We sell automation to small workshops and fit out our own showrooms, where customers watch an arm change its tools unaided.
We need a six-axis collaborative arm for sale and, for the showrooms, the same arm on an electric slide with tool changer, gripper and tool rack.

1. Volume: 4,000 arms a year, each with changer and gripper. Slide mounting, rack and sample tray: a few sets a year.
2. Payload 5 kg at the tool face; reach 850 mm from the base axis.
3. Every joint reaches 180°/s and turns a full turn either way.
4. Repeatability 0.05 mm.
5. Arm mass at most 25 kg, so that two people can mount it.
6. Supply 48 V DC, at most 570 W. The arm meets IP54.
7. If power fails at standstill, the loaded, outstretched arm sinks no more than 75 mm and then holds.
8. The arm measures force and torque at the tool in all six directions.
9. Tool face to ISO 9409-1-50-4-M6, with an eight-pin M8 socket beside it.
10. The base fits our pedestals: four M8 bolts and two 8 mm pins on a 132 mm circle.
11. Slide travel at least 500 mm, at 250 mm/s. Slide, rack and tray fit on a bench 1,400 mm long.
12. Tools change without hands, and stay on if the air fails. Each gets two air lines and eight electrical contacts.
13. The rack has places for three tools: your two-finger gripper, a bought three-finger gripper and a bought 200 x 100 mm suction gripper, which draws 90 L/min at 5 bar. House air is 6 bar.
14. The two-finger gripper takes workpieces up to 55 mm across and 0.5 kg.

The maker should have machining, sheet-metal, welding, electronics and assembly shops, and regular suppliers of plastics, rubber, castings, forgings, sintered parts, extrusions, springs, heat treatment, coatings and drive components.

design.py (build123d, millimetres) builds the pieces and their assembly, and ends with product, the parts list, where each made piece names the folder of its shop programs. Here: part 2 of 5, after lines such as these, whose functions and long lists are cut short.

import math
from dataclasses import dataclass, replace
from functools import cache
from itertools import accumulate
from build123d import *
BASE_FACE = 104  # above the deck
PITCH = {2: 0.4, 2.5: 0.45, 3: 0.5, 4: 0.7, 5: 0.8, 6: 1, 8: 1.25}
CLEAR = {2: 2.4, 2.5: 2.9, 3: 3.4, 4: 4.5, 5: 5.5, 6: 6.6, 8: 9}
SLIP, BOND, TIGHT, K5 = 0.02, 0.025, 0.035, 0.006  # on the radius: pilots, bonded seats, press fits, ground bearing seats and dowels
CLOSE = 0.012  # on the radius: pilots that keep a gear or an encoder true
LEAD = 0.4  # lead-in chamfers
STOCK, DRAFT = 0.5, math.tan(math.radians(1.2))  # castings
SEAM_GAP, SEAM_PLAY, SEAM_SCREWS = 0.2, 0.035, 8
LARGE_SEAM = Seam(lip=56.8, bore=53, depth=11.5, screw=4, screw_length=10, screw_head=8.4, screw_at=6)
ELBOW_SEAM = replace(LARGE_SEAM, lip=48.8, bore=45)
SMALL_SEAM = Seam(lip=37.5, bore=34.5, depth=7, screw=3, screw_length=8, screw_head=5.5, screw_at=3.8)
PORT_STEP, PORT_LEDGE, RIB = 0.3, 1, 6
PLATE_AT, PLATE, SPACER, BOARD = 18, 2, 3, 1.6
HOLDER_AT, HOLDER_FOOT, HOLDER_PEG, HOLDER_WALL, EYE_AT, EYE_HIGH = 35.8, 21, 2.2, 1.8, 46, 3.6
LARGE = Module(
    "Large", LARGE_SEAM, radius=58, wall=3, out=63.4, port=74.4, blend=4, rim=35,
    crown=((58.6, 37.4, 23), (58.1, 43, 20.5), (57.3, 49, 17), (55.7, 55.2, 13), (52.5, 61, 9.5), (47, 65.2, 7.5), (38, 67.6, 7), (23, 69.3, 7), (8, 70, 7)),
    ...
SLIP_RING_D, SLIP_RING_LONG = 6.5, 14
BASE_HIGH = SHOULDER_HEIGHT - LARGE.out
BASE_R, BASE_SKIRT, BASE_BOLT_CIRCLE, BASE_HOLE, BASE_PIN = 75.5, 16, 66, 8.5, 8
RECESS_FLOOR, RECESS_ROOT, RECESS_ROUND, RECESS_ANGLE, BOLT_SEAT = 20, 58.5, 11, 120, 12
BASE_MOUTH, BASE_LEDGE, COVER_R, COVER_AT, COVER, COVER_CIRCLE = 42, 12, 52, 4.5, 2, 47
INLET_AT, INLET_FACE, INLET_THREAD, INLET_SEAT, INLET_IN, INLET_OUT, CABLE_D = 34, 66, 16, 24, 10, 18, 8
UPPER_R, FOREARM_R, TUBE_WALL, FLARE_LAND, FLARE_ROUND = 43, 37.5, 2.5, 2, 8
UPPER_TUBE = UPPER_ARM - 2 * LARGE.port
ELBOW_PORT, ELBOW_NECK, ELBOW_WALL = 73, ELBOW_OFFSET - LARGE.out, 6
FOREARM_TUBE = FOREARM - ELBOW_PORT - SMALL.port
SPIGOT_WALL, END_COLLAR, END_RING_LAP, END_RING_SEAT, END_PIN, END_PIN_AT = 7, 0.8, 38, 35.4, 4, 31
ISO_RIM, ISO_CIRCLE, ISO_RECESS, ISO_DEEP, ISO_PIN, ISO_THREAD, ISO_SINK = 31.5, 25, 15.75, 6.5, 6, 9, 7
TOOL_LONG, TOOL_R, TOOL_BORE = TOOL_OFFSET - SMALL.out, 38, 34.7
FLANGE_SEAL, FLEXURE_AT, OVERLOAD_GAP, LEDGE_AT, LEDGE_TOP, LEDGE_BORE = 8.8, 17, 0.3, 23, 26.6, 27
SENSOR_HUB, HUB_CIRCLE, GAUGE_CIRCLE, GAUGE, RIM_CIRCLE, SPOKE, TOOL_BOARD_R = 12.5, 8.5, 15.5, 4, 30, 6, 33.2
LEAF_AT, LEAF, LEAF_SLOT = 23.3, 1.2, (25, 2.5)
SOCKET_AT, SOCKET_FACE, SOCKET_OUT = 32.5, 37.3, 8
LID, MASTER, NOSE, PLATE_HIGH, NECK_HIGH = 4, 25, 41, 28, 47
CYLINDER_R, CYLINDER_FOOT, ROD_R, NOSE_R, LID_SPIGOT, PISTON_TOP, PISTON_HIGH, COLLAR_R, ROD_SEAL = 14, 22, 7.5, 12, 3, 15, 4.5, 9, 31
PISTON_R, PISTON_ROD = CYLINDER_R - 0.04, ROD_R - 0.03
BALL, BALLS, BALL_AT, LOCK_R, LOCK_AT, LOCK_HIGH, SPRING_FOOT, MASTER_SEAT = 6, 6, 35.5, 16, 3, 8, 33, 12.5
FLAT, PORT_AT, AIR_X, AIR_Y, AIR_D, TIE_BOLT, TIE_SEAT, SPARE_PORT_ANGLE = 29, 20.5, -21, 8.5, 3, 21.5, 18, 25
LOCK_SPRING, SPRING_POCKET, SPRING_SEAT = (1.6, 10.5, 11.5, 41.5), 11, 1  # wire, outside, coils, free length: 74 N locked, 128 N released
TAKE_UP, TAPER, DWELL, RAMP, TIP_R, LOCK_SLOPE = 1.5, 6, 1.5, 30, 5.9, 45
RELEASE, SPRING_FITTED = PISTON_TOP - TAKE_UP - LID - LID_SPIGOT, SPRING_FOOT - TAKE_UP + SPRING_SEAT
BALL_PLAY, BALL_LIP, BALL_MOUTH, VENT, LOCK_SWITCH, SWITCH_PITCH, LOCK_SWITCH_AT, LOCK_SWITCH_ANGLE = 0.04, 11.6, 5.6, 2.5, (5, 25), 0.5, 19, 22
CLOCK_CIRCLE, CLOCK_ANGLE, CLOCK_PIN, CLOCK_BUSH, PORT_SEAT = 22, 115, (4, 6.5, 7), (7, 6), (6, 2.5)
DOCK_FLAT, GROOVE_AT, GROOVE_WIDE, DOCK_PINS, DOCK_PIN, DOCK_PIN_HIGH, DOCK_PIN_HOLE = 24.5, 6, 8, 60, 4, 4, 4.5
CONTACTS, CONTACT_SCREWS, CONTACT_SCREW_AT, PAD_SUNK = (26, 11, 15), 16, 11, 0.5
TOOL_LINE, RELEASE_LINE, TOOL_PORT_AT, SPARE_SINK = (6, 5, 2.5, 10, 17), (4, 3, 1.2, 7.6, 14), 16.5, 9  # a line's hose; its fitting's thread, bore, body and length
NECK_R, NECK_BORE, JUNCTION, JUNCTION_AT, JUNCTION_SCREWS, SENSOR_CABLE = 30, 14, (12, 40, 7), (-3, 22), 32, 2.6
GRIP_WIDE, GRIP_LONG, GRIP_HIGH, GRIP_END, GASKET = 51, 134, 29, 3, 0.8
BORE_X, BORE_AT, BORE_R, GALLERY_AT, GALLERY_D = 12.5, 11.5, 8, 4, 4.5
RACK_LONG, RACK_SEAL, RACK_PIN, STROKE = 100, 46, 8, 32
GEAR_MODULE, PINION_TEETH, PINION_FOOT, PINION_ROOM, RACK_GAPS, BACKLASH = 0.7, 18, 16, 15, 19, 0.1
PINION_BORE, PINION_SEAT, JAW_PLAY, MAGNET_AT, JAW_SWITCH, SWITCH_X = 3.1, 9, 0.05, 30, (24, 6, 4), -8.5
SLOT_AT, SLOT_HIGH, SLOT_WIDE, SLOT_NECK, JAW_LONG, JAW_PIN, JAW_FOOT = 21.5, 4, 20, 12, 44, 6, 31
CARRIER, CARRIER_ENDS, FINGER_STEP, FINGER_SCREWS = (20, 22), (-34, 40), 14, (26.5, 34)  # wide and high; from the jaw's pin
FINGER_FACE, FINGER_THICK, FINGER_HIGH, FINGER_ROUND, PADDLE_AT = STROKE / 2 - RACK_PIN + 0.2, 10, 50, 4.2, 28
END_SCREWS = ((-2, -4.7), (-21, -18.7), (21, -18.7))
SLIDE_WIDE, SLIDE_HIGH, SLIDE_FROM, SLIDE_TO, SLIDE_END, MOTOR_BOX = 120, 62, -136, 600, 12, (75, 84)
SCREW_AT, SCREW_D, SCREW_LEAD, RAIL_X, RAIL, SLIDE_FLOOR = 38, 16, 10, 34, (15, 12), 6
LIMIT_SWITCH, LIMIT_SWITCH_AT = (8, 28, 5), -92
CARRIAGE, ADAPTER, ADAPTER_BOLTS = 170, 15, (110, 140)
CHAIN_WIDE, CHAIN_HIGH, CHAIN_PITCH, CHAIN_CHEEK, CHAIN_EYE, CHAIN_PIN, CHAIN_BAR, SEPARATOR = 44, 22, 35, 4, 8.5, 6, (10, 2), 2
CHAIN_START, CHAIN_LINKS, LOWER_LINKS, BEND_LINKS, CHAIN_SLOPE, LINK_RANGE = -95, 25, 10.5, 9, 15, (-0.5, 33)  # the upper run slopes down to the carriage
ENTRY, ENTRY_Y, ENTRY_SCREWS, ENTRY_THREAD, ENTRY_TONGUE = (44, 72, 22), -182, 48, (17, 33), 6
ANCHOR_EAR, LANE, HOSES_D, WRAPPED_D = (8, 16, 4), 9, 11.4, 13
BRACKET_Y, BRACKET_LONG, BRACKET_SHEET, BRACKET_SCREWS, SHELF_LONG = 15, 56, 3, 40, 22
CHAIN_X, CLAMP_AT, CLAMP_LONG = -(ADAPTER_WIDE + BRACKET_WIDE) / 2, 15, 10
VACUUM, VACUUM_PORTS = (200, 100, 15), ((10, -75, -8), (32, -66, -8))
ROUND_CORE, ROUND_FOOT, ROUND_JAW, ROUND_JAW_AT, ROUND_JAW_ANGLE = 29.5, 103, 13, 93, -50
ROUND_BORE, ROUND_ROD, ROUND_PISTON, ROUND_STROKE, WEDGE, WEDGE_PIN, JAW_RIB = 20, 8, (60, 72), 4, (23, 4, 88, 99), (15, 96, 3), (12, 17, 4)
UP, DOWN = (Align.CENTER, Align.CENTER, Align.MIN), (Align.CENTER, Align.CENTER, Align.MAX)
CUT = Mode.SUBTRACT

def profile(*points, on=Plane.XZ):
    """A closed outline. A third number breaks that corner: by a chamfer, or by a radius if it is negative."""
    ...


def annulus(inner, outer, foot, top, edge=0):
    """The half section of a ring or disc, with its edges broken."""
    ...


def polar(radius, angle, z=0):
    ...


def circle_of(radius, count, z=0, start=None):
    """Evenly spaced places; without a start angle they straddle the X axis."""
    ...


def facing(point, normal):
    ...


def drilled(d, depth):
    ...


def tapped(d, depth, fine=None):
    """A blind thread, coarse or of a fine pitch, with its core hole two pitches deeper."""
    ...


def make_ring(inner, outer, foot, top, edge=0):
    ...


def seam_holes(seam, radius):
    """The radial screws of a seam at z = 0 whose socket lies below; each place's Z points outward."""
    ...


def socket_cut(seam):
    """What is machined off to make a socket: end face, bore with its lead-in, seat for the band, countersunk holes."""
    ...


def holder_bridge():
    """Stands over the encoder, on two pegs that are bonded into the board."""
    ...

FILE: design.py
@cache
def make_wire_holder(m):
    """A chimney, wider than the wire tube, through which the plugs come up. A grommet in its eye then holds the wires on the axis, so that they only twist."""
    room, top = m.eye + 1.2, EYE_AT + PLATE
    foot = room + (EYE_AT - HOLDER_AT) * DRAFT
    with BuildPart() as holder:
        add(holder_bridge())
        revolve(profile((0, HOLDER_AT), (foot + HOLDER_WALL, HOLDER_AT), (room + HOLDER_WALL, top, -1), (0, top)), Axis.Z)
        revolve(profile((0, HOLDER_AT), (foot, HOLDER_AT), (room, EYE_AT, -0.5), (m.eye, EYE_AT), (m.eye, top), (0, top)), Axis.Z, mode=CUT)
    return holder.part


@cache
def make_slip_ring_holder():
    """The slip ring's case is bonded into its eye; the leads go in through the slot."""
    eye, top = SLIP_RING_D / 2 + BOND, HOLDER_AT + EYE_HIGH
    with BuildPart() as holder:
        add(holder_bridge())
        revolve(profile((0, HOLDER_AT), (eye + 2, HOLDER_AT), (eye + 1.85, top), (0, top)), Axis.Z)
        revolve(profile((0, HOLDER_AT), (eye, HOLDER_AT), (eye, top - 0.7), (eye + 0.7, top), (0, top)), Axis.Z, mode=CUT)
        with BuildSketch(Plane.XY.offset(top)):
            Rectangle(eye + 4, 2.8, align=(Align.MIN, Align.CENTER))
        extrude(amount=-EYE_HIGH - 0.1, taper=1.5, mode=CUT)
    return holder.part


@cache
def make_standoff(length, stud):
    """Hexagon spacer, M3 male and female."""
    with BuildPart() as standoff:
        with BuildSketch():
            RegularPolygon(2.25, 6, major_radius=False, rotation=30)
        extrude(amount=length)
        Cylinder(1.5, stud, align=DOWN)
        with Locations((0, 0, length)):
            Cylinder(1.5, 7, align=DOWN, mode=CUT)
    return standoff.part


# ================================================================ base and links
INLET = Pos(0, -INLET_FACE, INLET_AT) * Rot(90, 0, 0)


def recess_outline():
    """The four open vees that let a key down to the base's bolts."""
    half = math.radians(RECESS_ANGLE / 2)
    apex = RECESS_ROOT + RECESS_ROUND * (1 - 1 / math.sin(half))
    with BuildSketch() as sketch:
        with Locations(circle_of(apex, 4)):
            add(profile((0, 0, -RECESS_ROUND), (45, -45 * math.tan(half)), (45, 45 * math.tan(half)), on=Plane.XY))
    return sketch.sketch


@cache
def base_blank():
    seam = LARGE_SEAM
    ledge, end = BASE_HIGH - seam.depth, BASE_HIGH - SEAM_GAP
    with BuildPart() as blank:
        revolve(profile((COVER_R + 0.3, 0), (BASE_R, 0, 0.6), (BASE_R, BASE_SKIRT, -20), (LARGE.radius, ledge), (seam.lip, ledge), (seam.lip, end), (seam.bore, end, LEAD), (seam.bore, ledge),
                        (seam.bore - 2, ledge), (seam.bore - 2, BASE_LEDGE, -1), (BASE_MOUTH, BASE_LEDGE), (BASE_MOUTH, COVER_AT), (COVER_R + 0.3, COVER_AT)), Axis.Z)
    return blank.part


@cache
def make_base():
    with BuildPart() as base:
        add(base_blank())
        extrude(Pos(0, 0, RECESS_FLOOR) * recess_outline(), BASE_HIGH, mode=CUT)
        with Locations((0, 0, BASE_HIGH)):
            add(socket_cut(LARGE_SEAM), mode=CUT)
        with Locations(circle_of(BASE_BOLT_CIRCLE, 4, BOLT_SEAT)):
            Cylinder(BASE_HOLE / 2, BOLT_SEAT, align=DOWN, mode=CUT)
            Cylinder(7, RECESS_FLOOR - BOLT_SEAT, align=UP, mode=CUT)
        with Locations(circle_of(BASE_BOLT_CIRCLE, 2)):  # pin seats
            add(drilled(BASE_PIN + 0.1, 10), rotation=(180, 0, 0), mode=CUT)
        with Locations(circle_of(COVER_CIRCLE, 4, COVER_AT)):
            Cylinder(1.5, BASE_LEDGE - COVER_AT, align=UP, mode=CUT)
        with Locations(INLET):
            Cylinder(INLET_SEAT / 2, 15, align=UP, mode=CUT)
            Cylinder(INLET_THREAD / 2, 20, align=DOWN, mode=CUT)
    return base.part


@cache
def make_base_cover():
    with BuildPart() as cover:
        Cylinder(COVER_R, COVER, align=UP)
        with Locations(circle_of(COVER_CIRCLE, 4)):
            Hole(CLEAR[3] / 2)
    return cover.part


def flared_end(seam, radius):
    """Half section of a tube's end, from the bore round the spigot to the outside. The seam is at z = 0."""
    spigot, bore, flare = seam.bore - SEAM_PLAY, radius - TUBE_WALL, seam.lip - radius
    mouth = seam.bore - SPIGOT_WALL
    return [(bore, mouth - bore + 5), (mouth, 5), (mouth, -seam.depth, LEAD), (spigot, -seam.depth, LEAD), (spigot, 0), (seam.lip, 0),
            (seam.lip, FLARE_LAND, -2), (radius, FLARE_LAND + flare, -FLARE_ROUND)]


UPPER_SEAMS = (Pos(0, 0, 0), Pos(0, 0, UPPER_TUBE) * Rot(180, 0, 0))


@cache
def make_upper_tube():
    end = flared_end(LARGE_SEAM, UPPER_R)
    with BuildPart() as tube:
        revolve(profile(*end, *[(r, UPPER_TUBE - z, *edge) for r, z, *edge in reversed(end)]), Axis.Z)
        with Locations(*UPPER_SEAMS), Locations(seam_holes(LARGE_SEAM, LARGE_SEAM.bore)):
            Cylinder(LARGE_SEAM.screw / 2, SPIGOT_WALL + 1, align=DOWN, mode=CUT)
    return tube.part


def end_pins(radius, z):
    """Two pins, under the outer strap, that set wrist 1 parallel to the elbow; each place's Z points outward."""
    return [place * Rot(0, 90, 0) for place in circle_of(radius, 2, z, 0)]


@cache
def forearm_tube_blank():
    end, floor = FOREARM_TUBE - END_COLLAR, FOREARM_TUBE - END_RING_LAP - 1
    with BuildPart() as blank:
        revolve(profile(*flared_end(ELBOW_SEAM, FOREARM_R), (FOREARM_R, end), (END_RING_SEAT, end, LEAD), (END_RING_SEAT, floor), (FOREARM_R - TUBE_WALL, floor - 1)), Axis.Z)
    return blank.part


@cache
def make_forearm_tube():
    with BuildPart() as tube:
        add(forearm_tube_blank())
        with Locations(seam_holes(ELBOW_SEAM, ELBOW_SEAM.bore)):
            Cylinder(ELBOW_SEAM.screw / 2, SPIGOT_WALL + 1, align=DOWN, mode=CUT)
        with Locations(end_pins(FOREARM_R, FOREARM_TUBE - END_PIN_AT)):
            Cylinder(END_PIN / 2, 2 * TUBE_WALL, align=DOWN, mode=CUT)
    return tube.part


@cache
def make_end_ring():
    """Gives the forearm's slim end a spigot with room for threads. It goes in as far as its collar, and is pinned and bonded."""
    seam, seat = SMALL_SEAM, END_RING_SEAT - BOND
    bore = seam.bore - SPIGOT_WALL + 1
    with BuildPart() as ring:
        revolve(profile((bore, -seam.depth, LEAD), (seam.bore - SEAM_PLAY, -seam.depth, LEAD), (seam.bore - SEAM_PLAY, 0), (FOREARM_R, 0), (FOREARM_R, END_COLLAR), (seat, END_COLLAR),
                        (seat, END_RING_LAP, LEAD), (seat - 3, END_RING_LAP), (seat - 3, 5), (bore, 1)), Axis.Z)
        with Locations(seam_holes(seam, seam.bore)):
            Cylinder(seam.screw / 2, SPIGOT_WALL, align=DOWN, mode=CUT)
        with Locations(end_pins(FOREARM_R, END_PIN_AT)):
            Cylinder(END_PIN / 2, SPIGOT_WALL, align=DOWN, mode=CUT)
    return ring.part


ELBOW_SEAMS = ((LARGE_SEAM, Pos(0, 0, ELBOW_NECK)), (ELBOW_SEAM, Pos(ELBOW_PORT, 0, 0) * Rot(0, 90, 0)))


@cache
def elbow_body(inset, beyond):
    """A ball that runs on as a barrel to the elbow joint and as a cone to the forearm; with an inset, the room inside it."""
    ball, mouth, ledge = LARGE.radius - inset, ELBOW_SEAM.lip + 1 - inset, ELBOW_PORT - ELBOW_SEAM.depth
    lean = math.atan2(mouth, ledge) + math.acos(ball / math.hypot(mouth, ledge))
    tangent = (ball * math.cos(lean), -ball * math.sin(lean))
    with BuildPart() as body:
        with BuildSketch(Plane.XZ):
            with BuildLine():
                ThreePointArc((-ball, 0), (0, -ball), tangent)
                Polyline(tangent, (ledge, -mouth), (ELBOW_PORT + beyond, -mouth), (ELBOW_PORT + beyond, 0), (-ball, 0))
            make_face()
        revolve(axis=Axis.X)
        Cylinder(ball - PORT_STEP, ELBOW_NECK + beyond, align=UP)
    return body.part


@cache
def make_counterpart():
    with BuildPart() as elbow:
        add(elbow_body(0, 1))
        add(elbow_body(ELBOW_WALL, 5), mode=CUT)
        for seam, place in ELBOW_SEAMS:
            with Locations(place):
                add(socket_cut(seam), mode=CUT)
    return elbow.part


# ================================================================ sensing tool flange
TOOL_SOCKET = Plane((-SOCKET_FACE, 0, SOCKET_AT), x_dir=(0, -1, 0), z_dir=(-1, 0, 0)).location
# Each spoke has two full bridges at its root: on top for axial force and tilt, on its flank for side force and torque
SPOKES = circle_of(GAUGE_CIRCLE, 4, LEDGE_AT, 0)
FLANK = Pos(0, SPOKE / 2, (FLEXURE_AT - LEDGE_AT) / 2) * Rot(-90, 0, 0)


@cache
def tool_housing_blank():
    seam = SMALL_SEAM
    ledge, end, room = TOOL_LONG - seam.depth, TOOL_LONG - SEAM_GAP, seam.bore - PORT_LEDGE
    with BuildPart() as blank:
        revolve(profile((TOOL_BORE, ISO_DEEP, 0.5), (TOOL_R, ISO_DEEP, 2), (TOOL_R, ledge), (seam.lip, ledge), (seam.lip, end), (seam.bore, end, LEAD), (seam.bore, ledge), (room, ledge),
                        (room, LEDGE_TOP), (LEDGE_BORE, LEDGE_TOP), (LEDGE_BORE, LEDGE_AT), (TOOL_BORE, LEDGE_AT)), Axis.Z)
    return blank.part


@cache
def make_tool_housing():
    with BuildPart() as housing:
        add(tool_housing_blank())
        with Locations((0, 0, TOOL_LONG)):
            add(socket_cut(SMALL_SEAM), mode=CUT)
        with Locations(circle_of(RIM_CIRCLE, 4, LEDGE_AT)):
            Cylinder(CLEAR[3] / 2, LEDGE_TOP - LEDGE_AT, align=UP, mode=CUT)
        with Locations(circle_of(RIM_CIRCLE, 2, LEDGE_AT)):
            Cylinder(1.25, LEDGE_TOP - LEDGE_AT, align=UP, mode=CUT)
        with Locations(circle_of(RIM_CIRCLE, 2, LEDGE_AT, 0)):
            Cylinder(1.5, LEDGE_TOP - LEDGE_AT, align=UP, mode=CUT)
        with Locations(TOOL_SOCKET):
            Cylinder(5.5, 2, align=UP, mode=CUT)
            Cylinder(4, 5, align=DOWN, mode=CUT)
    return housing.part


def flexure_windows():
    with BuildSketch() as sketch:
        Circle(LEDGE_BORE - 0.5)
        Rectangle(2 * LEAF_AT, 2 * LEAF_AT, mode=Mode.INTERSECT)
        Circle(SENSOR_HUB, mode=CUT)
        Rectangle(2 * LEDGE_BORE, SPOKE, mode=CUT)
        Rectangle(SPOKE, 2 * LEDGE_BORE, mode=CUT)
        fillet(sketch.vertices(), 1.6)
    return sketch.sketch


def leaf_slots():
    """Each frees a thin leaf at a spoke's end, which leaves side force to the other two spokes and moves the bending to the gauges."""
    with BuildSketch() as sketch:
        with PolarLocations(LEAF_AT + LEAF + LEAF_SLOT[1] / 2, 4):
            SlotOverall(*LEAF_SLOT, rotation=90)
    return sketch.sketch


def flexure_blank():
    return make_ring(4, TOOL_BORE - SLIP, FLEXURE_AT, LEDGE_AT, LEAD)


@cache
def make_flexure():
    """The force sensor's spring: four gauged spokes on leaves, at 210 MPa under the wrist's 28 Nm. A bridge gives 2.5 uV/N along the axis and 3.7 uV/N across it."""
    with BuildPart() as flexure:
        add(flexure_blank())
        extrude(flexure_windows(), LEDGE_TOP, mode=CUT)
        extrude(leaf_slots(), LEDGE_TOP, mode=CUT)
        with Locations(circle_of(HUB_CIRCLE, 4, LEDGE_AT)):
            Hole(CLEAR[3] / 2)
        with Locations(circle_of(RIM_CIRCLE, 4, LEDGE_AT)):
            Hole(1.5)
        with Locations(circle_of(HUB_CIRCLE, 2, LEDGE_AT, 0), circle_of(RIM_CIRCLE, 2, LEDGE_AT, 0)):  # pins carry the wrist's torque
            Hole(1.5)
    return flexure.part


@cache
def make_gauge():
    with BuildPart() as gauge:
        Box(GAUGE, GAUGE, 0.3, align=UP)
    return gauge.part


@cache
def make_tool_flange():
    """Hangs on the flexure's hub. At 49 Nm, well before the spokes yield, its back meets the flexure's rim."""
    rim, groove, back = TOOL_BORE - 0.3, TOOL_BORE - 1.2, FLEXURE_AT - OVERLOAD_GAP
    with BuildPart() as flange:
        revolve(profile((0, ISO_DEEP), (ISO_RECESS, ISO_DEEP), (ISO_RECESS, 0, 0.6), (ISO_RIM, 0, 0.6), (ISO_RIM, ISO_DEEP), (rim, ISO_DEEP, LEAD),
                        (rim, FLANGE_SEAL - 1), (groove, FLANGE_SEAL - 1), (groove, FLANGE_SEAL + 1), (rim, FLANGE_SEAL + 1),
                        (rim, back, LEAD), (SENSOR_HUB + 0.5, back), (SENSOR_HUB, FLEXURE_AT), (0, FLEXURE_AT)), Axis.Z)
        with Locations(circle_of(ISO_CIRCLE, 4)):
            add(tapped(6, ISO_THREAD), rotation=(180, 0, 0), mode=CUT)
            Cone(ISO_SINK / 2, 0, ISO_SINK / 2, align=UP, mode=CUT)
        with Locations(circle_of(HUB_CIRCLE, 2, FLEXURE_AT, 0)):
            add(drilled(3, 4.5), mode=CUT)
        with Locations((-ISO_CIRCLE, 0, 0)):
            add(drilled(ISO_PIN, 7), rotation=(180, 0, 0), mode=CUT)
        with Locations(circle_of(HUB_CIRCLE, 4, FLEXURE_AT)):
            add(tapped(3, 7), mode=CUT)
    return flange.part


@cache
def make_tool_board():
    with BuildPart() as board:
        with BuildSketch():
            Circle(TOOL_BOARD_R)
            with Locations(circle_of(RIM_CIRCLE + 3, 4)):
                SlotCenterToCenter(6, 7.5, mode=CUT)
            with Locations(circle_of(RIM_CIRCLE, 2)):
                Circle(1.35, mode=CUT)
            with Locations(circle_of(GAUGE_CIRCLE, 4, start=0)), Locations((0, SPOKE / 4)):  # ways for the gauges' leads
                SlotCenterToCenter(SPOKE / 2 + 0.5, 3, rotation=90, mode=CUT)
        extrude(amount=BOARD)
    return board.part


# ================================================================ tool changer
AIR_WAYS = ((AIR_X, AIR_Y), (AIR_X, -AIR_Y))
AIR_LINES = (TOOL_LINE, RELEASE_LINE, TOOL_LINE)
AIR_PORTS = [facing((-FLAT, y, -z), (-1, 0, 0)) for y, z in ((-AIR_Y, TOOL_PORT_AT), (0, PORT_AT), (AIR_Y, TOOL_PORT_AT))]
AIR_DEPTHS = (FLAT + AIR_X, FLAT - CYLINDER_R + 1, FLAT + AIR_X)
TAPER_RISE = math.tan(math.radians(TAPER))
BALL_CIRCLE = PISTON_ROD - TAKE_UP * TAPER_RISE + BALL / 2 * math.cos(math.radians(TAPER))
BALL_PLACES = circle_of(BALL_CIRCLE, BALLS, -BALL_AT)
BALL_HOLES = [place * Rot(0, 90, 0) for place in circle_of(NOSE_R, BALLS, BALL_PLAY / 2 - BALL_AT)]  # the balls lie on their floors
CLOCK_PINS, LID_SCREW_PLACES = circle_of(CLOCK_CIRCLE, 2, 0, CLOCK_ANGLE), circle_of(ISO_CIRCLE, 2)
VENT_HOLE, SWITCH_HOLE = facing((ISO_RIM, 0, -LID - LID_SPIGOT), (1, 0, 0)), polar(ISO_RIM, LOCK_SWITCH_ANGLE, -LOCK_SWITCH_AT) * Rot(0, 90, 0)
SPARE_PORTS = [polar(ISO_RIM, angle, -PORT_AT) * Rot(0, 90, 0) for angle in (-SPARE_PORT_ANGLE, 0, SPARE_PORT_ANGLE)]
SWITCH_DEEP = ISO_RIM - CYLINDER_R - 3.5
SEAL_SEAT = (5.2, 0.8)  # for an O-ring 3 x 1 between faces that stay bolted


def contact_screws(z):
    return [facing((side * CONTACT_SCREWS / 2, -FLAT, z), (0, -1, 0)) for side in (-1, 1)]


@cache
def make_changer_lid():
    """One spigot stands in the arm's flange and one in the cylinder, so that the changer runs true to the arm."""
    spigot, foot = CYLINDER_R - CLOSE, -LID - LID_SPIGOT
    with BuildPart() as lid:
        revolve(profile((0, SPRING_SEAT), (SPRING_POCKET / 2, SPRING_SEAT), (SPRING_POCKET / 2, foot), (spigot, foot, LEAD), (spigot, -LID), (ISO_RIM, -LID, 0.3), (ISO_RIM, 0, 0.3),
                        (ISO_RECESS - CLOSE, 0), (ISO_RECESS - CLOSE, 3, LEAD), (0, 3)), Axis.Z)
        with Locations(circle_of(ISO_CIRCLE, 4)):
            Hole(CLEAR[6] / 2)
        with Locations((-ISO_CIRCLE, 0)):
            Hole(ISO_PIN / 2 + 0.05)
        with Locations(LID_SCREW_PLACES):
            CounterSinkHole(CLEAR[3] / 2, ISO_SINK / 2, counter_sink_angle=90)
    return lid.part


@cache
def master_blank():
    with BuildPart() as blank:
        revolve(profile((CYLINDER_R, -LID, 0.6), (ISO_RIM, -LID, 0.3), (ISO_RIM, -MASTER, 0.3), (NOSE_R - 0.03, -MASTER), (NOSE_R - 0.03, -NOSE, 1.2), (ROD_R, -NOSE),
                        (ROD_R, -CYLINDER_FOOT, LEAD), (CYLINDER_R, -CYLINDER_FOOT)), Axis.Z)
    return blank.part


@cache
def make_changer_master(staked=True):
    """Cylinder and nose. The middle port lifts the piston to let go; the outer two pass air on to the tool."""
    with BuildPart() as master:
        add(master_blank())
        split(bisect_by=Plane.YZ.offset(-FLAT), keep=Keep.TOP)
        split(bisect_by=Plane.XZ.offset(FLAT), keep=Keep.BOTTOM)
        with Locations(circle_of(ISO_CIRCLE, 4, -MASTER_SEAT)):
            Hole(CLEAR[6] / 2)
            Cylinder(5.25, MASTER - MASTER_SEAT, align=DOWN, mode=CUT)
        for port, depth, (_, d, *_) in zip(AIR_PORTS, AIR_DEPTHS, AIR_LINES):
            with Locations(port):
                add(tapped(d, 5), mode=CUT)
                add(drilled(d - PITCH[d], depth), mode=CUT)
        with Locations((0, 0, -LID)):
            with Locations((-ISO_CIRCLE, 0)):
                add(drilled(ISO_PIN, 7), mode=CUT)
            with Locations(LID_SCREW_PLACES):
                add(tapped(3, 9), mode=CUT)
        with Locations((0, 0, -MASTER)):
            with Locations(*AIR_WAYS):
                add(drilled(AIR_D, MASTER - TOOL_PORT_AT + 1), rotation=(180, 0, 0), mode=CUT)
                Cylinder(PORT_SEAT[0] / 2, PORT_SEAT[1], align=UP, mode=CUT)
            with Locations(CLOCK_PINS):
                add(drilled(CLOCK_PIN[0], CLOCK_PIN[1] + 1), rotation=(180, 0, 0), mode=CUT)
        with Locations(BALL_HOLES):  # staked lips keep the balls in when no tool is on
            Cylinder(BALL_MOUTH / 2, BALL, align=DOWN, mode=CUT)
            with Locations((0, 0, (BALL_LIP - NOSE_R) * staked)):
                Cylinder((BALL + BALL_PLAY) / 2, BALL, align=DOWN, mode=CUT)
        with Locations(VENT_HOLE):  # vents the spring's room
            add(drilled(VENT, ISO_RIM - CYLINDER_R + 0.5), mode=CUT)
        with Locations(SWITCH_HOLE):
            add(tapped(LOCK_SWITCH[0], SWITCH_DEEP, SWITCH_PITCH), mode=CUT)
        with Locations(contact_screws(CONTACT_SCREW_AT - MASTER)):
            add(tapped(3, 6), mode=CUT)
    return master.part


def piston_cam(stock=0):
    """From the rod down: the taper that draws the tool tight, a parallel dwell that no pull can drive back, the ramp that pushes the balls out, and the tip."""
    start, dwell = BALL_AT - BALL / 2 * math.sin(math.radians(TAPER)), PISTON_ROD - 2 * TAKE_UP * TAPER_RISE
    ramp = start + 2 * TAKE_UP + DWELL
    corners = ((PISTON_ROD, start), (dwell, ramp - DWELL), (dwell, ramp), (TIP_R, ramp + (dwell - TIP_R) / math.tan(math.radians(RAMP))), (TIP_R, BALL_AT + TAKE_UP + RELEASE + 0.5))
    return [(r + stock, -z) for r, z in corners]


@cache
def make_changer_piston(stock=0):
    """The spring keeps it locked when the air fails. Its taper makes good 0.16 mm of fit or wear either way; at 28 Nm a ball presses it with 4.2 GPa."""
    head, rod, top, foot = PISTON_R + stock, PISTON_ROD + stock, -PISTON_TOP, -PISTON_TOP - PISTON_HIGH
    cam = piston_cam(stock)
    with BuildPart() as piston:
        revolve(profile((0, -SPRING_FOOT), (SPRING_POCKET / 2, -SPRING_FOOT), (SPRING_POCKET / 2, top), (head, top, 0.3 + stock), (head, top - 1.25), (CYLINDER_R - 1.2, top - 1.25), (CYLINDER_R - 1.2, top - 3.25), (head, top - 3.25),
                        (head, foot, 0.3 + stock), (COLLAR_R, foot, -0.6), (COLLAR_R, -CYLINDER_FOOT), (rod, -CYLINDER_FOOT),
                        (rod, 0.7 - ROD_SEAL), (ROD_R - 0.8, 0.7 - ROD_SEAL), (ROD_R - 0.8, -0.7 - ROD_SEAL), (rod, -0.7 - ROD_SEAL), *cam, (0, cam[-1][1])), Axis.Z)
    return piston.part


def make_lock_spring():
    return make_ring(LOCK_SPRING[1] / 2 - LOCK_SPRING[0], LOCK_SPRING[1] / 2, 0, SPRING_FITTED)  # the room that its coils take


@cache
def make_lock_switch():
    """Finds the piston's ring magnet only while the balls stand on the taper."""
    d, long = LOCK_SWITCH
    with BuildPart() as switch:
        add(make_ring(0, d / 2, 0.5 - SWITCH_DEEP, 0.5 - SWITCH_DEEP + long, 0.5))
        add(make_nut(d, 8, 2.7))
    return switch.part


@cache
def make_clocking_pin():
    """Set in the master with retaining compound. Its taper finds the bush from 1.5 mm off; z = 0 is the master's face."""
    d, shank, proud = CLOCK_PIN
    with BuildPart() as pin:
        revolve(profile((0, shank), (d / 2 - CLOSE, shank, LEAD), (d / 2 - CLOSE, 4 - proud), (0.9, -proud), (0, -proud)), Axis.Z)
    return pin.part


def make_clocking_bush():
    return make_ring(CLOCK_PIN[0] / 2 + K5, CLOCK_BUSH[0] / 2 + CLOSE, -0.2 - CLOCK_BUSH[1], -0.2, LEAD)  # DIN 179


def make_port_seal():
    return make_ring(AIR_D / 2, PORT_SEAT[0] / 2 + 0.15, -0.5, PORT_SEAT[1], 0.5)  # drawn free: it is squeezed into its seat and stands proud


@cache
def tool_plate_blank():
    with BuildPart() as blank:
        revolve(profile((NOSE_R, 0, 0.8), (ISO_RIM, 0, 0.3), (ISO_RIM, -PLATE_HIGH, 0.3), (LOCK_R, -PLATE_HIGH, LEAD), (LOCK_R, -LOCK_AT), (NOSE_R, -LOCK_AT)), Axis.Z)
    return blank.part


def dock_notches():
    with BuildSketch() as sketch:
        with Locations(circle_of(DOCK_PINS / 2 + 3, 2, start=0)):
            SlotCenterToCenter(6, DOCK_PIN + 0.2)
    return sketch.sketch


@cache
def make_tool_plate():
    """Two straight grooves key it in the rack's fork; there it is let down, and the notches in its rim go over the fork's pins."""
    with BuildPart() as plate:
        add(tool_plate_blank())
        split(bisect_by=Plane.XZ.offset(FLAT), keep=Keep.BOTTOM)
        with Locations(circle_of(DOCK_FLAT, 2, -GROOVE_AT, 0)):
            Box(ISO_RIM, 2 * ISO_RIM, GROOVE_WIDE, align=(Align.MIN, Align.CENTER, Align.MAX), mode=CUT)
        extrude(dock_notches(), -GROOVE_AT, mode=CUT)
        with Locations((0, TIE_BOLT, -TIE_SEAT), (0, -TIE_BOLT, -TIE_SEAT)):
            Hole(CLEAR[5] / 2)
            Cylinder(4.5, TIE_SEAT, align=UP, mode=CUT)
        with Locations(*AIR_WAYS):
            Hole(AIR_D / 2)
        with Locations(CLOCK_PINS):
            add(drilled(CLOCK_BUSH[0], CLOCK_PIN[2]), mode=CUT)
        with Locations(SPARE_PORTS):  # plugged; their ways to the face are drilled when a tool needs them
            add(tapped(6, 8), mode=CUT)
            Cone(0, SPARE_SINK / 2, SPARE_SINK / 2, align=DOWN, mode=CUT)
        with Locations(contact_screws(-CONTACT_SCREW_AT)):
            add(tapped(3, 6), mode=CUT)
    return plate.part


def lock_race(stock=0):
    """The cone that the balls lift, from its rim to the ring's bore."""
    slope = math.radians(LOCK_SLOPE)
    return [(r, MASTER - BALL_AT + (BALL / 2 - stock - (r - BALL_CIRCLE) * math.cos(slope)) / math.sin(slope)) for r in (NOSE_R + 1.8 - stock, NOSE_R + 0.05 - stock)]


@cache
def make_lock_ring(stock=0):
    race, rim, foot = lock_race(stock), LOCK_R + TIGHT + stock, -LOCK_AT - LOCK_HIGH
    with BuildPart() as ring:
        revolve(profile((race[1][0], -LOCK_AT), (rim, -LOCK_AT, 0.5 + stock), (rim, foot), (race[0][0], foot), *race), Axis.Z)
    return ring.part


@cache
def make_contact_block(pins=False):
    """The tool's module has eight sunk pads. The master's has eight spring pins, 1.5 proud when free and drawn pressed in; z = 0 is the face where the two meet.
    The pads are numbered as the pins' mirror image, so that each pin meets the pad of its own number."""
    wide, deep, high = CONTACTS
    with BuildPart() as block:
        with Locations((0, -FLAT - deep / 2)):
            Box(wide, deep, high, align=DOWN)
        chamfer(block.edges().filter_by(Axis.Z).group_by(Axis.Y)[0], 1.5)
        with Locations((0, -FLAT - deep / 2)), GridLocations(5, 4, 4, 2):
            Cone(0.8, 0.6, PAD_SUNK, align=UP) if pins else Cylinder(1.4, PAD_SUNK, align=DOWN, mode=CUT)
        with Locations(contact_screws(-CONTACT_SCREW_AT)), Locations((0, 0, deep)):
            CounterBoreHole(CLEAR[3] / 2, 3, 4)
        with Locations([facing((x, -FLAT - deep, -5), (0, 1, 0)) for x in (-3, 3)]):  # heads of the insert's two screws
            add(make_ring(0.9, 1.2, 0, 0.5), mode=CUT)
        with Locations([(side * wide / 2, -FLAT - deep / 2, 1.5 - high) for side in (-1, 1)]):  # seam of its cover
            Box(0.6, deep, 0.4, mode=CUT)
    return block.part


# ================================================================ two-finger gripper
PINION_R = GEAR_MODULE * PINION_TEETH / 2
RACK_LINE, RACK_FLAT = BORE_X - PINION_R, STROKE / 2 + 7
MAGNET_SEAT, SWITCH_SCREW = facing((0, -BORE_R, MAGNET_AT), (0, -1, 0)), Pos(0, STROKE / 2 + MAGNET_AT)
JUNCTION_SEAT = Plane((-GRIP_WIDE / 2, JUNCTION_AT[0], -JUNCTION_AT[1]), x_dir=(0, -1, 0), z_dir=(-1, 0, 0)).location
JUNCTION_HOLES = list(GridLocations(0, JUNCTION_SCREWS, 1, 2))


@cache
def neck_blank():
    with BuildPart() as blank:
        revolve(profile((0, -NECK_HIGH), (NECK_R, -NECK_HIGH, 0.5), (NECK_R, 0, 0.5), (LOCK_R - SLIP, 0), (LOCK_R - SLIP, 2, LEAD), (NECK_BORE, 2), (NECK_BORE, 5 - NECK_HIGH), (0, 5 - NECK_HIGH)), Axis.Z)
    return blank.part


@cache
def make_gripper_neck():
    with BuildPart() as neck:
        add(neck_blank())
        Box(GRIP_WIDE, 3 * NECK_R, 3 * NECK_HIGH, mode=Mode.INTERSECT)
        with Locations((0, TIE_BOLT), (0, -TIE_BOLT)):
            Hole(CLEAR[5] / 2)
        with Locations(*AIR_WAYS):
            Hole(AIR_D / 2)
            with Locations((0, 0, 0), (0, 0, -NECK_HIGH)):
                Cylinder(SEAL_SEAT[0] / 2, 2 * SEAL_SEAT[1], mode=CUT)
        with Locations(JUNCTION_SEAT), Locations(JUNCTION_HOLES):
            add(tapped(3, 6), mode=CUT)
    return neck.part


@cache
def make_junction():
    """On the neck's flat: it joins the jaw switch's lead to the contact module's, and shows the switch's state."""
    with BuildPart() as junction:
        Box(*JUNCTION, align=UP)
        chamfer(junction.edges().group_by(Axis.Z)[-1], 0.6)
        with Locations((0, 0, JUNCTION[2])):
            Box(9, 14, 0.5, align=DOWN, mode=CUT)
            Cylinder(1.5, 0.5, align=DOWN)
            with Locations(JUNCTION_HOLES):
                CounterBoreHole(CLEAR[3] / 2, 3, 4)
    return junction.part


def end_screws(side, beyond=0):
    return [facing((x, side * (GRIP_LONG / 2 + beyond), z), (0, side, 0)) for x, z in END_SCREWS]


def gripper_section():
    """The extruded section: two T-slots that guide the jaws."""
    with BuildSketch() as sketch:
        RectangleRounded(GRIP_WIDE, GRIP_HIGH, 1.5, align=(Align.CENTER, Align.MAX))
        with Locations((BORE_X, -SLOT_AT), (-BORE_X, -SLOT_AT)):
            Rectangle(SLOT_WIDE, SLOT_HIGH, align=(Align.CENTER, Align.MAX), mode=CUT)
            Rectangle(SLOT_NECK, GRIP_HIGH, align=(Align.CENTER, Align.MAX), mode=CUT)
    return sketch.sketch


def pin_slots():
    """Their ends stop the jaws."""
    with BuildSketch() as sketch:
        with Locations((-BORE_X, RACK_PIN), (BORE_X, -RACK_PIN)):
            SlotOverall(STROKE + 4, 5, rotation=90)
    return sketch.sketch


@cache
def make_gripper_body():
    with BuildPart() as body:
        extrude(Plane.XZ * gripper_section(), GRIP_LONG / 2, both=True)
        with Locations((BORE_X, 0, -BORE_AT), (-BORE_X, 0, -BORE_AT)):
            Cylinder(BORE_R, GRIP_LONG, rotation=(90, 0, 0), mode=CUT)
        Cylinder(PINION_ROOM / 2, PINION_FOOT, align=DOWN, mode=CUT)
        add(drilled(3, PINION_FOOT + PINION_SEAT), mode=CUT)
        with Locations(SWITCH_SCREW):
            add(tapped(2.5, 5), mode=CUT)
        extrude(Pos(0, 0, -SLOT_AT) * pin_slots(), 4, mode=CUT)
        for side in (-1, 1):
            with Locations((0, side * TIE_BOLT)):
                add(tapped(5, 10), mode=CUT)
            with Locations((AIR_X, side * AIR_Y)):
                add(drilled(AIR_D, GALLERY_AT), mode=CUT)
            with Locations(facing((AIR_X, side * GRIP_LONG / 2, -GALLERY_AT), (0, side, 0))):
                add(drilled(GALLERY_D, GRIP_LONG / 2 - AIR_Y + 2), mode=CUT)
            with Locations(end_screws(side)):
                add(tapped(3, 7), mode=CUT)
            with Locations(facing((-BORE_X, side * GRIP_LONG / 2, -BORE_AT), (0, side, 0))):  # lead-in for the piston's seals
                Cone(BORE_R, BORE_R + LEAD, LEAD, align=DOWN, mode=CUT)
    return body.part


def end_outline():
    with BuildSketch() as sketch:
        RectangleRounded(GRIP_WIDE, SLOT_AT + 2, 1.5, align=(Align.CENTER, Align.MAX))
        with Locations(*END_SCREWS):
            Circle(CLEAR[3] / 2, mode=CUT)
    return sketch.sketch


@cache
def make_end_plate():
    with BuildPart() as plate:
        extrude(end_outline(), GRIP_END)
    return plate.part


@cache
def make_end_gasket():
    """Its slot leads the air from the gallery into the piston's bore."""
    with BuildPart() as gasket:
        with BuildSketch():
            add(end_outline())
            SlotCenterPoint(((AIR_X - BORE_X) / 2, -(GALLERY_AT + BORE_AT) / 2), (AIR_X + 0.6, -GALLERY_AT - 0.6), 3, mode=CUT)
        extrude(amount=1)
    return gasket.part


@cache
def rack_blank():
    outer, root = BORE_R - 0.03, BORE_R - 1.2
    half = [(outer, RACK_SEAL - 1), (root, RACK_SEAL - 1), (root, RACK_SEAL + 1), (outer, RACK_SEAL + 1), (outer, RACK_LONG / 2, 0.6), (0, RACK_LONG / 2)]
    with BuildPart() as blank:
        revolve(profile(*half, *[(r, -z, *edge) for r, z, *edge in reversed(half)]), Axis.Z)
    return blank.part


@cache
def make_gripper_rack():
    """A round rack. The one with O-rings is the piston; the pinion moves the other against it."""
    pitch, flank = math.pi * GEAR_MODULE, math.tan(math.radians(20))
    half, deep = pitch / 4 + BACKLASH / 2, 1.25 * GEAR_MODULE
    gap = profile((-deep, deep * flank - half), (deep, -deep * flank - half), (deep, half + deep * flank), (-deep, half - deep * flank), on=Plane.XY)
    with BuildPart() as rack:
        add(rack_blank())
        with BuildSketch(Plane.XZ):
            with Locations((RACK_LINE + GEAR_MODULE + 1, 0)):
                Rectangle(2, 2 * RACK_FLAT)
            with Locations([(RACK_LINE, -STROKE / 2 + (k - 2) * pitch) for k in range(RACK_GAPS)]):
                add(gap)
        extrude(amount=BORE_R, both=True, mode=CUT)
        with Locations(facing((0, BORE_R, RACK_PIN), (0, 1, 0))):
            add(drilled(4, 8), mode=CUT)  # the jaw's spring pin is driven on into this hole
        with Locations(MAGNET_SEAT):
            add(drilled(4.1, 4), mode=CUT)
    return rack.part

@cache
def make_jaw_switch():
    """Finds the piston's magnet when the fingers are open."""
    with BuildPart() as switch:
        with Locations((SWITCH_X, 0)):
            Box(*JAW_SWITCH, align=UP)
        chamfer(switch.edges().group_by(Axis.Z)[-1], 0.5)
        Hole(CLEAR[2.5] / 2)
    return switch.part


@cache
def make_pinion():
    base, tip, root = PINION_R * math.cos(math.radians(20)), PINION_R + GEAR_MODULE, PINION_R - 1.25 * GEAR_MODULE

    def unwound(r):
        return math.tan(math.acos(base / max(r, base))) - math.acos(base / max(r, base))

    def flank(r, side):
        angle = (math.pi * GEAR_MODULE / 2 - BACKLASH) / (2 * PINION_R) + unwound(PINION_R) - unwound(r)
        return r * math.cos(angle), side * r * math.sin(angle)

    with BuildSketch() as tooth:
        with BuildLine():
            for side in (-1, 1):
                Spline([flank(base + (tip - base) * k / 4, side) for k in range(5)])
            ThreePointArc(flank(tip, -1), (tip, 0), flank(tip, 1))
            Polyline(flank(base, 1), flank(root - 0.3, 1), flank(root - 0.3, -1), flank(base, -1))
        make_face()
    with BuildPart() as pinion:
        with BuildSketch():
            Circle(root)
            with PolarLocations(0, PINION_TEETH):
                add(tooth.sketch)
            Circle(PINION_BORE / 2, mode=CUT)
        extrude(amount=PINION_FOOT - 0.2)
    return pinion.part


@cache
def make_jaw():
    head, neck, top, ledge = SLOT_WIDE / 2 - 0.3, SLOT_NECK / 2 - JAW_PLAY, -SLOT_AT - JAW_PLAY, -SLOT_AT - SLOT_HIGH + JAW_PLAY
    with BuildPart() as jaw:
        extrude(profile((-head, top), (head, top), (head, ledge), (neck, ledge), (neck, -JAW_FOOT), (-neck, -JAW_FOOT), (-neck, ledge), (-head, ledge), on=Plane.XZ.offset(JAW_PIN)), JAW_LONG, dir=(0, 1, 0))
        Hole(2, 2 * JAW_FOOT)
        with Locations([(0, y) for y in FINGER_SCREWS]):
            Hole(2, 2 * JAW_FOOT)
    return jaw.part


def finger_outlines():
    """From the side: the carrier with its leg, and the paddle at the leg's end."""
    (inner, outer), high, back = CARRIER_ENDS, CARRIER[1], FINGER_FACE + FINGER_THICK
    tip = ((back, -FINGER_HIGH, 3), (FINGER_FACE, -FINGER_HIGH, 1))
    return (profile((inner, 0), (outer, 0), (outer, -FINGER_STEP, 1), (back, -FINGER_STEP, -FINGER_ROUND), *tip, (FINGER_FACE, -high, -FINGER_ROUND), (inner, -high, 1), on=Plane.YZ),
            profile((FINGER_FACE, -PADDLE_AT), (back, -PADDLE_AT), *tip, on=Plane.YZ))


@cache
def make_finger():
    """The two carriers run side by side under the body. Each paddle reaches across under the other carrier, so that the two meet face to face."""
    side, paddle = finger_outlines()
    with BuildPart() as finger:
        extrude(side, CARRIER[0] / 2, both=True)
        extrude(paddle, BORE_X + CARRIER[0] / 2, dir=(1, 0, 0))
        with Locations([(0, y) for y in FINGER_SCREWS]):
            Hole(CLEAR[4] / 2)
    return finger.part


# ================================================================ parked tools, bought; z = 0 is the underside of their tool plate
@cache
def tool_face_holes():
    """Two threads for the tool plate, and under its air ways two inlets with seats for O-rings."""
    with BuildPart() as holes:
        with Locations((0, TIE_BOLT), (0, -TIE_BOLT)):
            Cylinder(2.5, 8, align=DOWN)
        with Locations(*AIR_WAYS):
            Cylinder(AIR_D / 2, 8, align=DOWN)
            Cylinder(SEAL_SEAT[0] / 2, SEAL_SEAT[1], align=DOWN)
    return holes.part


ROUND_JAWS = circle_of(0, 3, 0, ROUND_JAW_ANGLE)
FROM_AXIS = (Align.MIN, Align.CENTER, Align.MAX)


@cache
def make_three_finger_body():
    """Valve housing and cylinder, with three T-slots for the jaws in its foot."""
    # Its lid, its seals and the air ways from the valves are left out
    bore, rod, top, floor = ROUND_BORE + JAW_PLAY, ROUND_ROD + JAW_PLAY, -ROUND_PISTON[0], -ROUND_PISTON[1] - ROUND_STROKE
    with BuildPart() as body:
        revolve(profile((0, 0), (31, 0, 0.5), (31, -15), (30.4, -15.5), (31, -16), (31, -49), (ROUND_CORE, -49), (ROUND_CORE, -ROUND_FOOT), (rod, -ROUND_FOOT),
                        (rod, floor), (bore, floor), (bore, top), (0, top)), Axis.Z)
        with Locations(ROUND_JAWS):
            for long, wide, z, high in ((ROUND_CORE, ROUND_JAW, ROUND_JAW_AT, ROUND_FOOT), (ROUND_CORE, JAW_RIB[1], WEDGE_PIN[1] - 1, JAW_RIB[2]), (WEDGE[0], WEDGE[1], WEDGE[2] - 1, ROUND_FOOT)):
                with Locations((0, 0, JAW_PLAY - z)):
                    Box(long + 0.2, wide + 2 * JAW_PLAY, high + 2 * JAW_PLAY, align=FROM_AXIS, mode=CUT)
        revolve(annulus(27, 32, -42, -20).rotate(Axis.Z, -75), Axis.Z, 85, mode=CUT)
        with Locations(facing((30, 0, -7.5), (1, 0, 0))):  # flat with the clamp ring's screw
            Box(15, 16, 2, align=UP, mode=CUT)
            add(make_button_screw(3, 3))
        add(tool_face_holes(), mode=CUT)
    return body.part


@cache
def make_three_finger_piston():
    """Three blades on its rod have slots at 45 degrees: as it goes down they push the jaws' pins out."""
    (head, skirt), (reach, thick, top, foot), (pin_r, pin_z, pin) = ROUND_PISTON, WEDGE, WEDGE_PIN
    with BuildSketch(Plane.XZ) as blade:
        add(profile((ROUND_ROD / 2, -top), (reach, -top), (reach, -foot), (ROUND_ROD / 2, -foot), on=Plane.XY))
        with Locations((pin_r + ROUND_STROKE / 2, ROUND_STROKE / 2 - pin_z)):
            SlotCenterToCenter(ROUND_STROKE * math.sqrt(2), pin + JAW_PLAY, rotation=45, mode=CUT)
    with BuildPart() as piston:
        revolve(profile((0, -head), (ROUND_BORE, -head, LEAD), (ROUND_BORE, -skirt, LEAD), (ROUND_ROD, -skirt), (ROUND_ROD, -foot), (0, -foot)), Axis.Z)
        for place in ROUND_JAWS:
            extrude(place * blade.sketch, thick / 2, both=True)
    return piston.part


@cache
def make_three_finger_valve():
    with BuildPart() as valve:
        revolve(annulus(27, 30, 0, 10, 0.6).rotate(Axis.Z, -72), Axis.Z, 79)
        with Locations(polar(29, -64, 5) * Rot(0, 90, 0)):  # manual override
            add(make_ring(1.5, 2.5, 0, 2), mode=CUT)
        with Locations([polar(30, angle, 5) for angle in (-55, -40, -12)]):  # seams between body, pilot, coil and plug
            Box(1.2, 0.6, 10, mode=CUT)
    return valve.part


@cache
def make_three_finger_cover():
    with BuildPart() as lobe:
        extrude(profile((25, -66), (31, -66), (39.5, -88, -8), (39.5, -103, -3), (25, -103)), 12, both=True)
        fillet([e for e in lobe.edges() if abs(e.center().Y) > 11 and e.center().X > 33], 2.5)
    with BuildPart() as cover:
        revolve(profile((0, -49), (33, -49, -1.5), (34, -103, -3), (0, -103)), Axis.Z)
        for place in ROUND_JAWS:
            add(place * lobe.part)
            with Locations(place * Pos(0, 0, 0.2 - ROUND_JAW_AT)):
                Box(41, ROUND_JAW + 0.4, ROUND_FOOT, align=FROM_AXIS, mode=CUT)
            with Locations(place * facing((33, 0, -76), (1, 0, 0))):  # the cover's screw
                Cylinder(2.8, 4, align=UP, mode=CUT)
                add(make_button_screw(2.5, 3))
            for side in (-1, 1):  # grip flutes
                extrude(place * polar(32.7, side * 38, -81) * Rot(0, 90, 0) * slot(24, 4), 2, mode=CUT)
        Cylinder(ROUND_CORE, ROUND_FOOT, align=DOWN, mode=CUT)
    return cover.part


@cache
def make_three_finger_jaw():
    """Drawn closed. It is slit for the piston's blade, and a pin crosses the slit."""
    inner, (pin_r, pin_z, pin) = 12, WEDGE_PIN
    with BuildPart() as jaw:
        extrude(profile((inner, -ROUND_JAW_AT), (38, -ROUND_JAW_AT), (38, -ROUND_FOOT - 1), (inner, -ROUND_FOOT - 1)), ROUND_JAW / 2, both=True)
        with Locations((inner, 0, 1 - pin_z)):
            Box(*JAW_RIB, align=FROM_AXIS)
        Box(WEDGE[0] + 0.2, WEDGE[1] + 0.2, WEDGE[3] + ROUND_STROKE + 0.3, align=FROM_AXIS, mode=CUT)
        with Locations((pin_r, 0, -pin_z)):
            Cylinder(pin / 2, ROUND_JAW, rotation=(90, 0, 0))
        extrude(profile((11, -103.5), (37, -103.5), (37, -110), (26, -133, -4), (8, -133, -3), (8, -123), (11, -118)), 8, both=True)
        with Locations((32, 0, -113)):
            Cylinder(3.6, 25, align=DOWN, mode=CUT)
    return jaw.part


@cache
def make_vacuum_layer(foot, top, inset=0):
    long, wide, corner = VACUUM
    with BuildPart() as layer:
        with BuildSketch(Plane.XY.offset(foot)):
            RectangleRounded(wide - 2 * inset, long - 2 * inset, corner)
        extrude(amount=top - foot)
    return layer.part


@cache
def make_vacuum_hood():
    half = VACUUM[0] / 2
    with BuildPart() as hood:
        add(make_vacuum_layer(-46, 1))
        extrude(profile((-half - 1, -47), (half + 1, -47), (half + 1, -10), (45, 0, -120), (-45, 0, -120), (-half - 1, -10), on=Plane.YZ), half, both=True, mode=Mode.INTERSECT)
        fillet([e for e in hood.edges() if e.center().Z > -12 and (abs(e.center().X) > 30 or abs(e.center().Y) > half - 1)], 3)
        add(tool_face_holes(), mode=CUT)
        with Locations(*VACUUM_PORTS):
            Cylinder(7, 10, align=UP, mode=CUT)
        with Locations([facing((VACUUM[1] / 2, -56, z), (1, 0, 0)) for z in (-32, -42)]):  # the ejector's screws
            add(make_button_screw(2.5, 3))
    return hood.part


@cache
def make_vacuum_display():
    with BuildPart() as display:
        with BuildSketch(Plane.XZ.offset(VACUUM[0] / 2)):
            with Locations((0, -21)):
                RectangleRounded(48, 12, 3)
        extrude(amount=1)
        with BuildSketch(Plane.XZ.offset(VACUUM[0] / 2 + 1)), Locations((0, -21)):  # window and keys
            with Locations((3, 0)):
                Rectangle(20, 8)
            with Locations((-18, 0), (-12, 0), (17, 0)):
                Circle(2)
        extrude(amount=-0.5, mode=CUT)
    return display.part


@cache
def make_elbow_fitting(d):
    """Its mouth is d across, and points along -X from 2.1 d above its seat."""
    with BuildPart() as fitting:
        with BuildSketch():
            RegularPolygon(0.68 * d, 6)
        extrude(amount=1.2 * d)
        revolve(profile((0, 1.2 * d), (0.55 * d, 1.2 * d), (0.55 * d, 2.8 * d, -0.4 * d), (0, 2.8 * d)), Axis.Z)
        with Locations(facing((0, 0, 2.1 * d), (-1, 0, 0))):
            Cylinder(d / 2, 1.8 * d, align=UP)
            add(make_ring(0.38 * d, d / 2, 1.5 * d, 1.65 * d), mode=CUT)  # under the release collar
    return fitting.part


# ================================================================ slide, bought
@cache
def make_slide_body():
    half, (box_long, box_high) = SLIDE_WIDE / 2, MOTOR_BOX
    side = [(half, 0), (half, 12), (half - 3, 12), (half - 3, 18), (half, 18), (half, 40), (half - 1.5, 40), (half - 1.5, 44), (half, 44), (half, SLIDE_HIGH, 2), (half - 5, SLIDE_HIGH), (half - 5, SLIDE_FLOOR)]
    with BuildPart() as body:
        extrude(profile(*side, *[(-x, z, *edge) for x, z, *edge in reversed(side)], on=Plane.XZ.offset(-SLIDE_FROM)), SLIDE_TO - SLIDE_FROM, dir=(0, 1, 0))
        with Locations((0, SLIDE_TO + SLIDE_END / 2)):
            Box(SLIDE_WIDE, SLIDE_END, SLIDE_HIGH, align=UP)
        with Locations((0, SLIDE_FROM - box_long / 2)):
            Box(SLIDE_WIDE, box_long, box_high, align=UP)
            with Locations((0, -4)):
                Box(SLIDE_WIDE - 8, box_long - 14, box_high - 4, align=UP, mode=CUT)
        with Locations(facing((0, SLIDE_FROM - 11, SCREW_AT), (0, 1, 0))):
            Cylinder(6, SLIDE_TO - SLIDE_FROM + 20, align=UP, mode=CUT)
        with Locations((0, SLIDE_TO + SLIDE_END / 2, SLIDE_HIGH)), GridLocations(2 * RAIL_X, 0, 2, 1):  # they clamp the cover strip
            add(make_button_screw(4, 6))
        with Locations([(x, y) for x in (-half, half) for y in (SLIDE_FROM - 0.3, SLIDE_TO + 0.3)]):  # seams of the motor box and the end block
            Box(1, 0.6, SLIDE_HIGH, align=UP, mode=CUT)
    return body.part


@cache
def make_slide_switch():
    with BuildPart() as switch:
        Box(*LIMIT_SWITCH, align=UP)
        chamfer(switch.edges().group_by(Axis.Z)[-1], 0.6)
        with Locations((0, LIMIT_SWITCH[1] / 3, LIMIT_SWITCH[2])):
            add(make_button_screw(3, 3))
    return switch.part


@cache
def make_slide_bar(wide, high):
    """A guide rail, or the cover strip."""
    with BuildPart() as bar:
        with Locations((0, (SLIDE_FROM + SLIDE_TO) / 2)):
            Box(wide, SLIDE_TO - SLIDE_FROM, high, align=UP)
    return bar.part


@cache
def make_slide_screw():
    long = SLIDE_TO - SLIDE_FROM
    with BuildPart() as screw:
        revolve(profile((0, -60), (5.97, -60), (5.97, 0.05), (SCREW_D / 2, 0.05), (SCREW_D / 2, long - 0.05), (5.97, long - 0.05), (5.97, long + 8), (0, long + 8)), Axis.Z)
    return screw.part


@cache
def make_slide_motor():
    with BuildPart() as motor:
        with BuildSketch(Plane.XY.offset(-11)):
            RectangleRounded(60, 60, 6)
            Circle(6, mode=CUT)
        extrude(amount=-58)
    return motor.part


@cache
def make_slide_carriage():
    """Table, ball nut and guide blocks."""
    with BuildPart() as carriage:
        with BuildSketch(Plane.XZ):
            with Locations((0, SLIDE_HIGH + 3)):
                Rectangle(SLIDE_WIDE + 10, BASE_FACE - ADAPTER - SLIDE_HIGH - 3, align=(Align.CENTER, Align.MIN))
                Rectangle(SLIDE_WIDE - 12, SLIDE_HIGH - SLIDE_FLOOR, align=(Align.CENTER, Align.MAX))
                Rectangle(SLIDE_WIDE - 26, 8, align=(Align.CENTER, Align.MAX), mode=CUT)
            with Locations((RAIL_X, SLIDE_FLOOR), (-RAIL_X, SLIDE_FLOOR)):
                Rectangle(RAIL[0] + 0.06, RAIL[1] + 0.03, align=(Align.CENTER, Align.MIN), mode=CUT)
            with Locations((0, SCREW_AT)):
                Circle(SCREW_D / 2 + 0.03, mode=CUT)
        extrude(amount=CARRIAGE / 2, both=True)
        with Locations((0, 0, BASE_FACE - ADAPTER)), GridLocations(*ADAPTER_BOLTS, 2, 2):
            Cylinder(4, 16, align=DOWN, mode=CUT)
    return carriage.part


# ================================================================ adapter, chain and conduit holders
def chain_turns(lower, bend):
    """The angle at each pivot, with so many links on the deck and so many in the bend."""
    return [(180 + CHAIN_SLOPE) / bend * max(min(k + 1 - lower, lower + bend - k, 1), 0) for k in range(CHAIN_LINKS + 1)]


def chain_pivots(turns):
    return list(accumulate(turns[1:], lambda pivot, turn: pivot * Pos(0, CHAIN_PITCH) * Rot(turn, 0, 0), initial=Pos(CHAIN_X, CHAIN_START, CHAIN_HIGH / 2)))


CHAIN_TURNS = chain_turns(LOWER_LINKS, BEND_LINKS)
CHAIN_PIVOTS = chain_pivots(CHAIN_TURNS)
SHELF = CHAIN_PIVOTS[-1] * Pos(0, CLAMP_AT, CHAIN_HIGH / 2) * Rot(180, 0, 0)  # the bracket's top, under the chain's clamp
BRACKET_HOLES = [(BRACKET_Y + side * BRACKET_SCREWS / 2, BASE_FACE - ADAPTER / 2) for side in (-1, 1)]
CLAMP_SCREWS = [(side * (WRAPPED_D / 2 + 3.5) - LANE, 0) for side in (-1, 1)]
LANES = (CHAIN_X - LANE, CHAIN_X + LANE)  # air hoses, robot cable
ANCHOR_SCREW_Y, ENTRY_HOLE = -CLAMP_AT - (CLAMP_LONG + ANCHOR_EAR[1]) / 2, Pos(0, -26) * Rot(-50, 0, 0)
ANCHOR_SCREWS = [Pos(side * (CHAIN_WIDE - ANCHOR_EAR[0]) / 2, ANCHOR_SCREW_Y, ENTRY_TONGUE + ANCHOR_EAR[2] - CHAIN_HIGH / 2) for side in (-1, 1)]
TONGUE_HOLES = [Pos(screw.position.X, CHAIN_START + ANCHOR_SCREW_Y - ENTRY_Y, ENTRY_TONGUE) for screw in ANCHOR_SCREWS]
ENTRY_SCREW_PLACES = [facing((5 - ENTRY[0] / 2, side * ENTRY_SCREWS / 2, ENTRY[2] / 2), (-1, 0, 0)) for side in (-1, 1)]
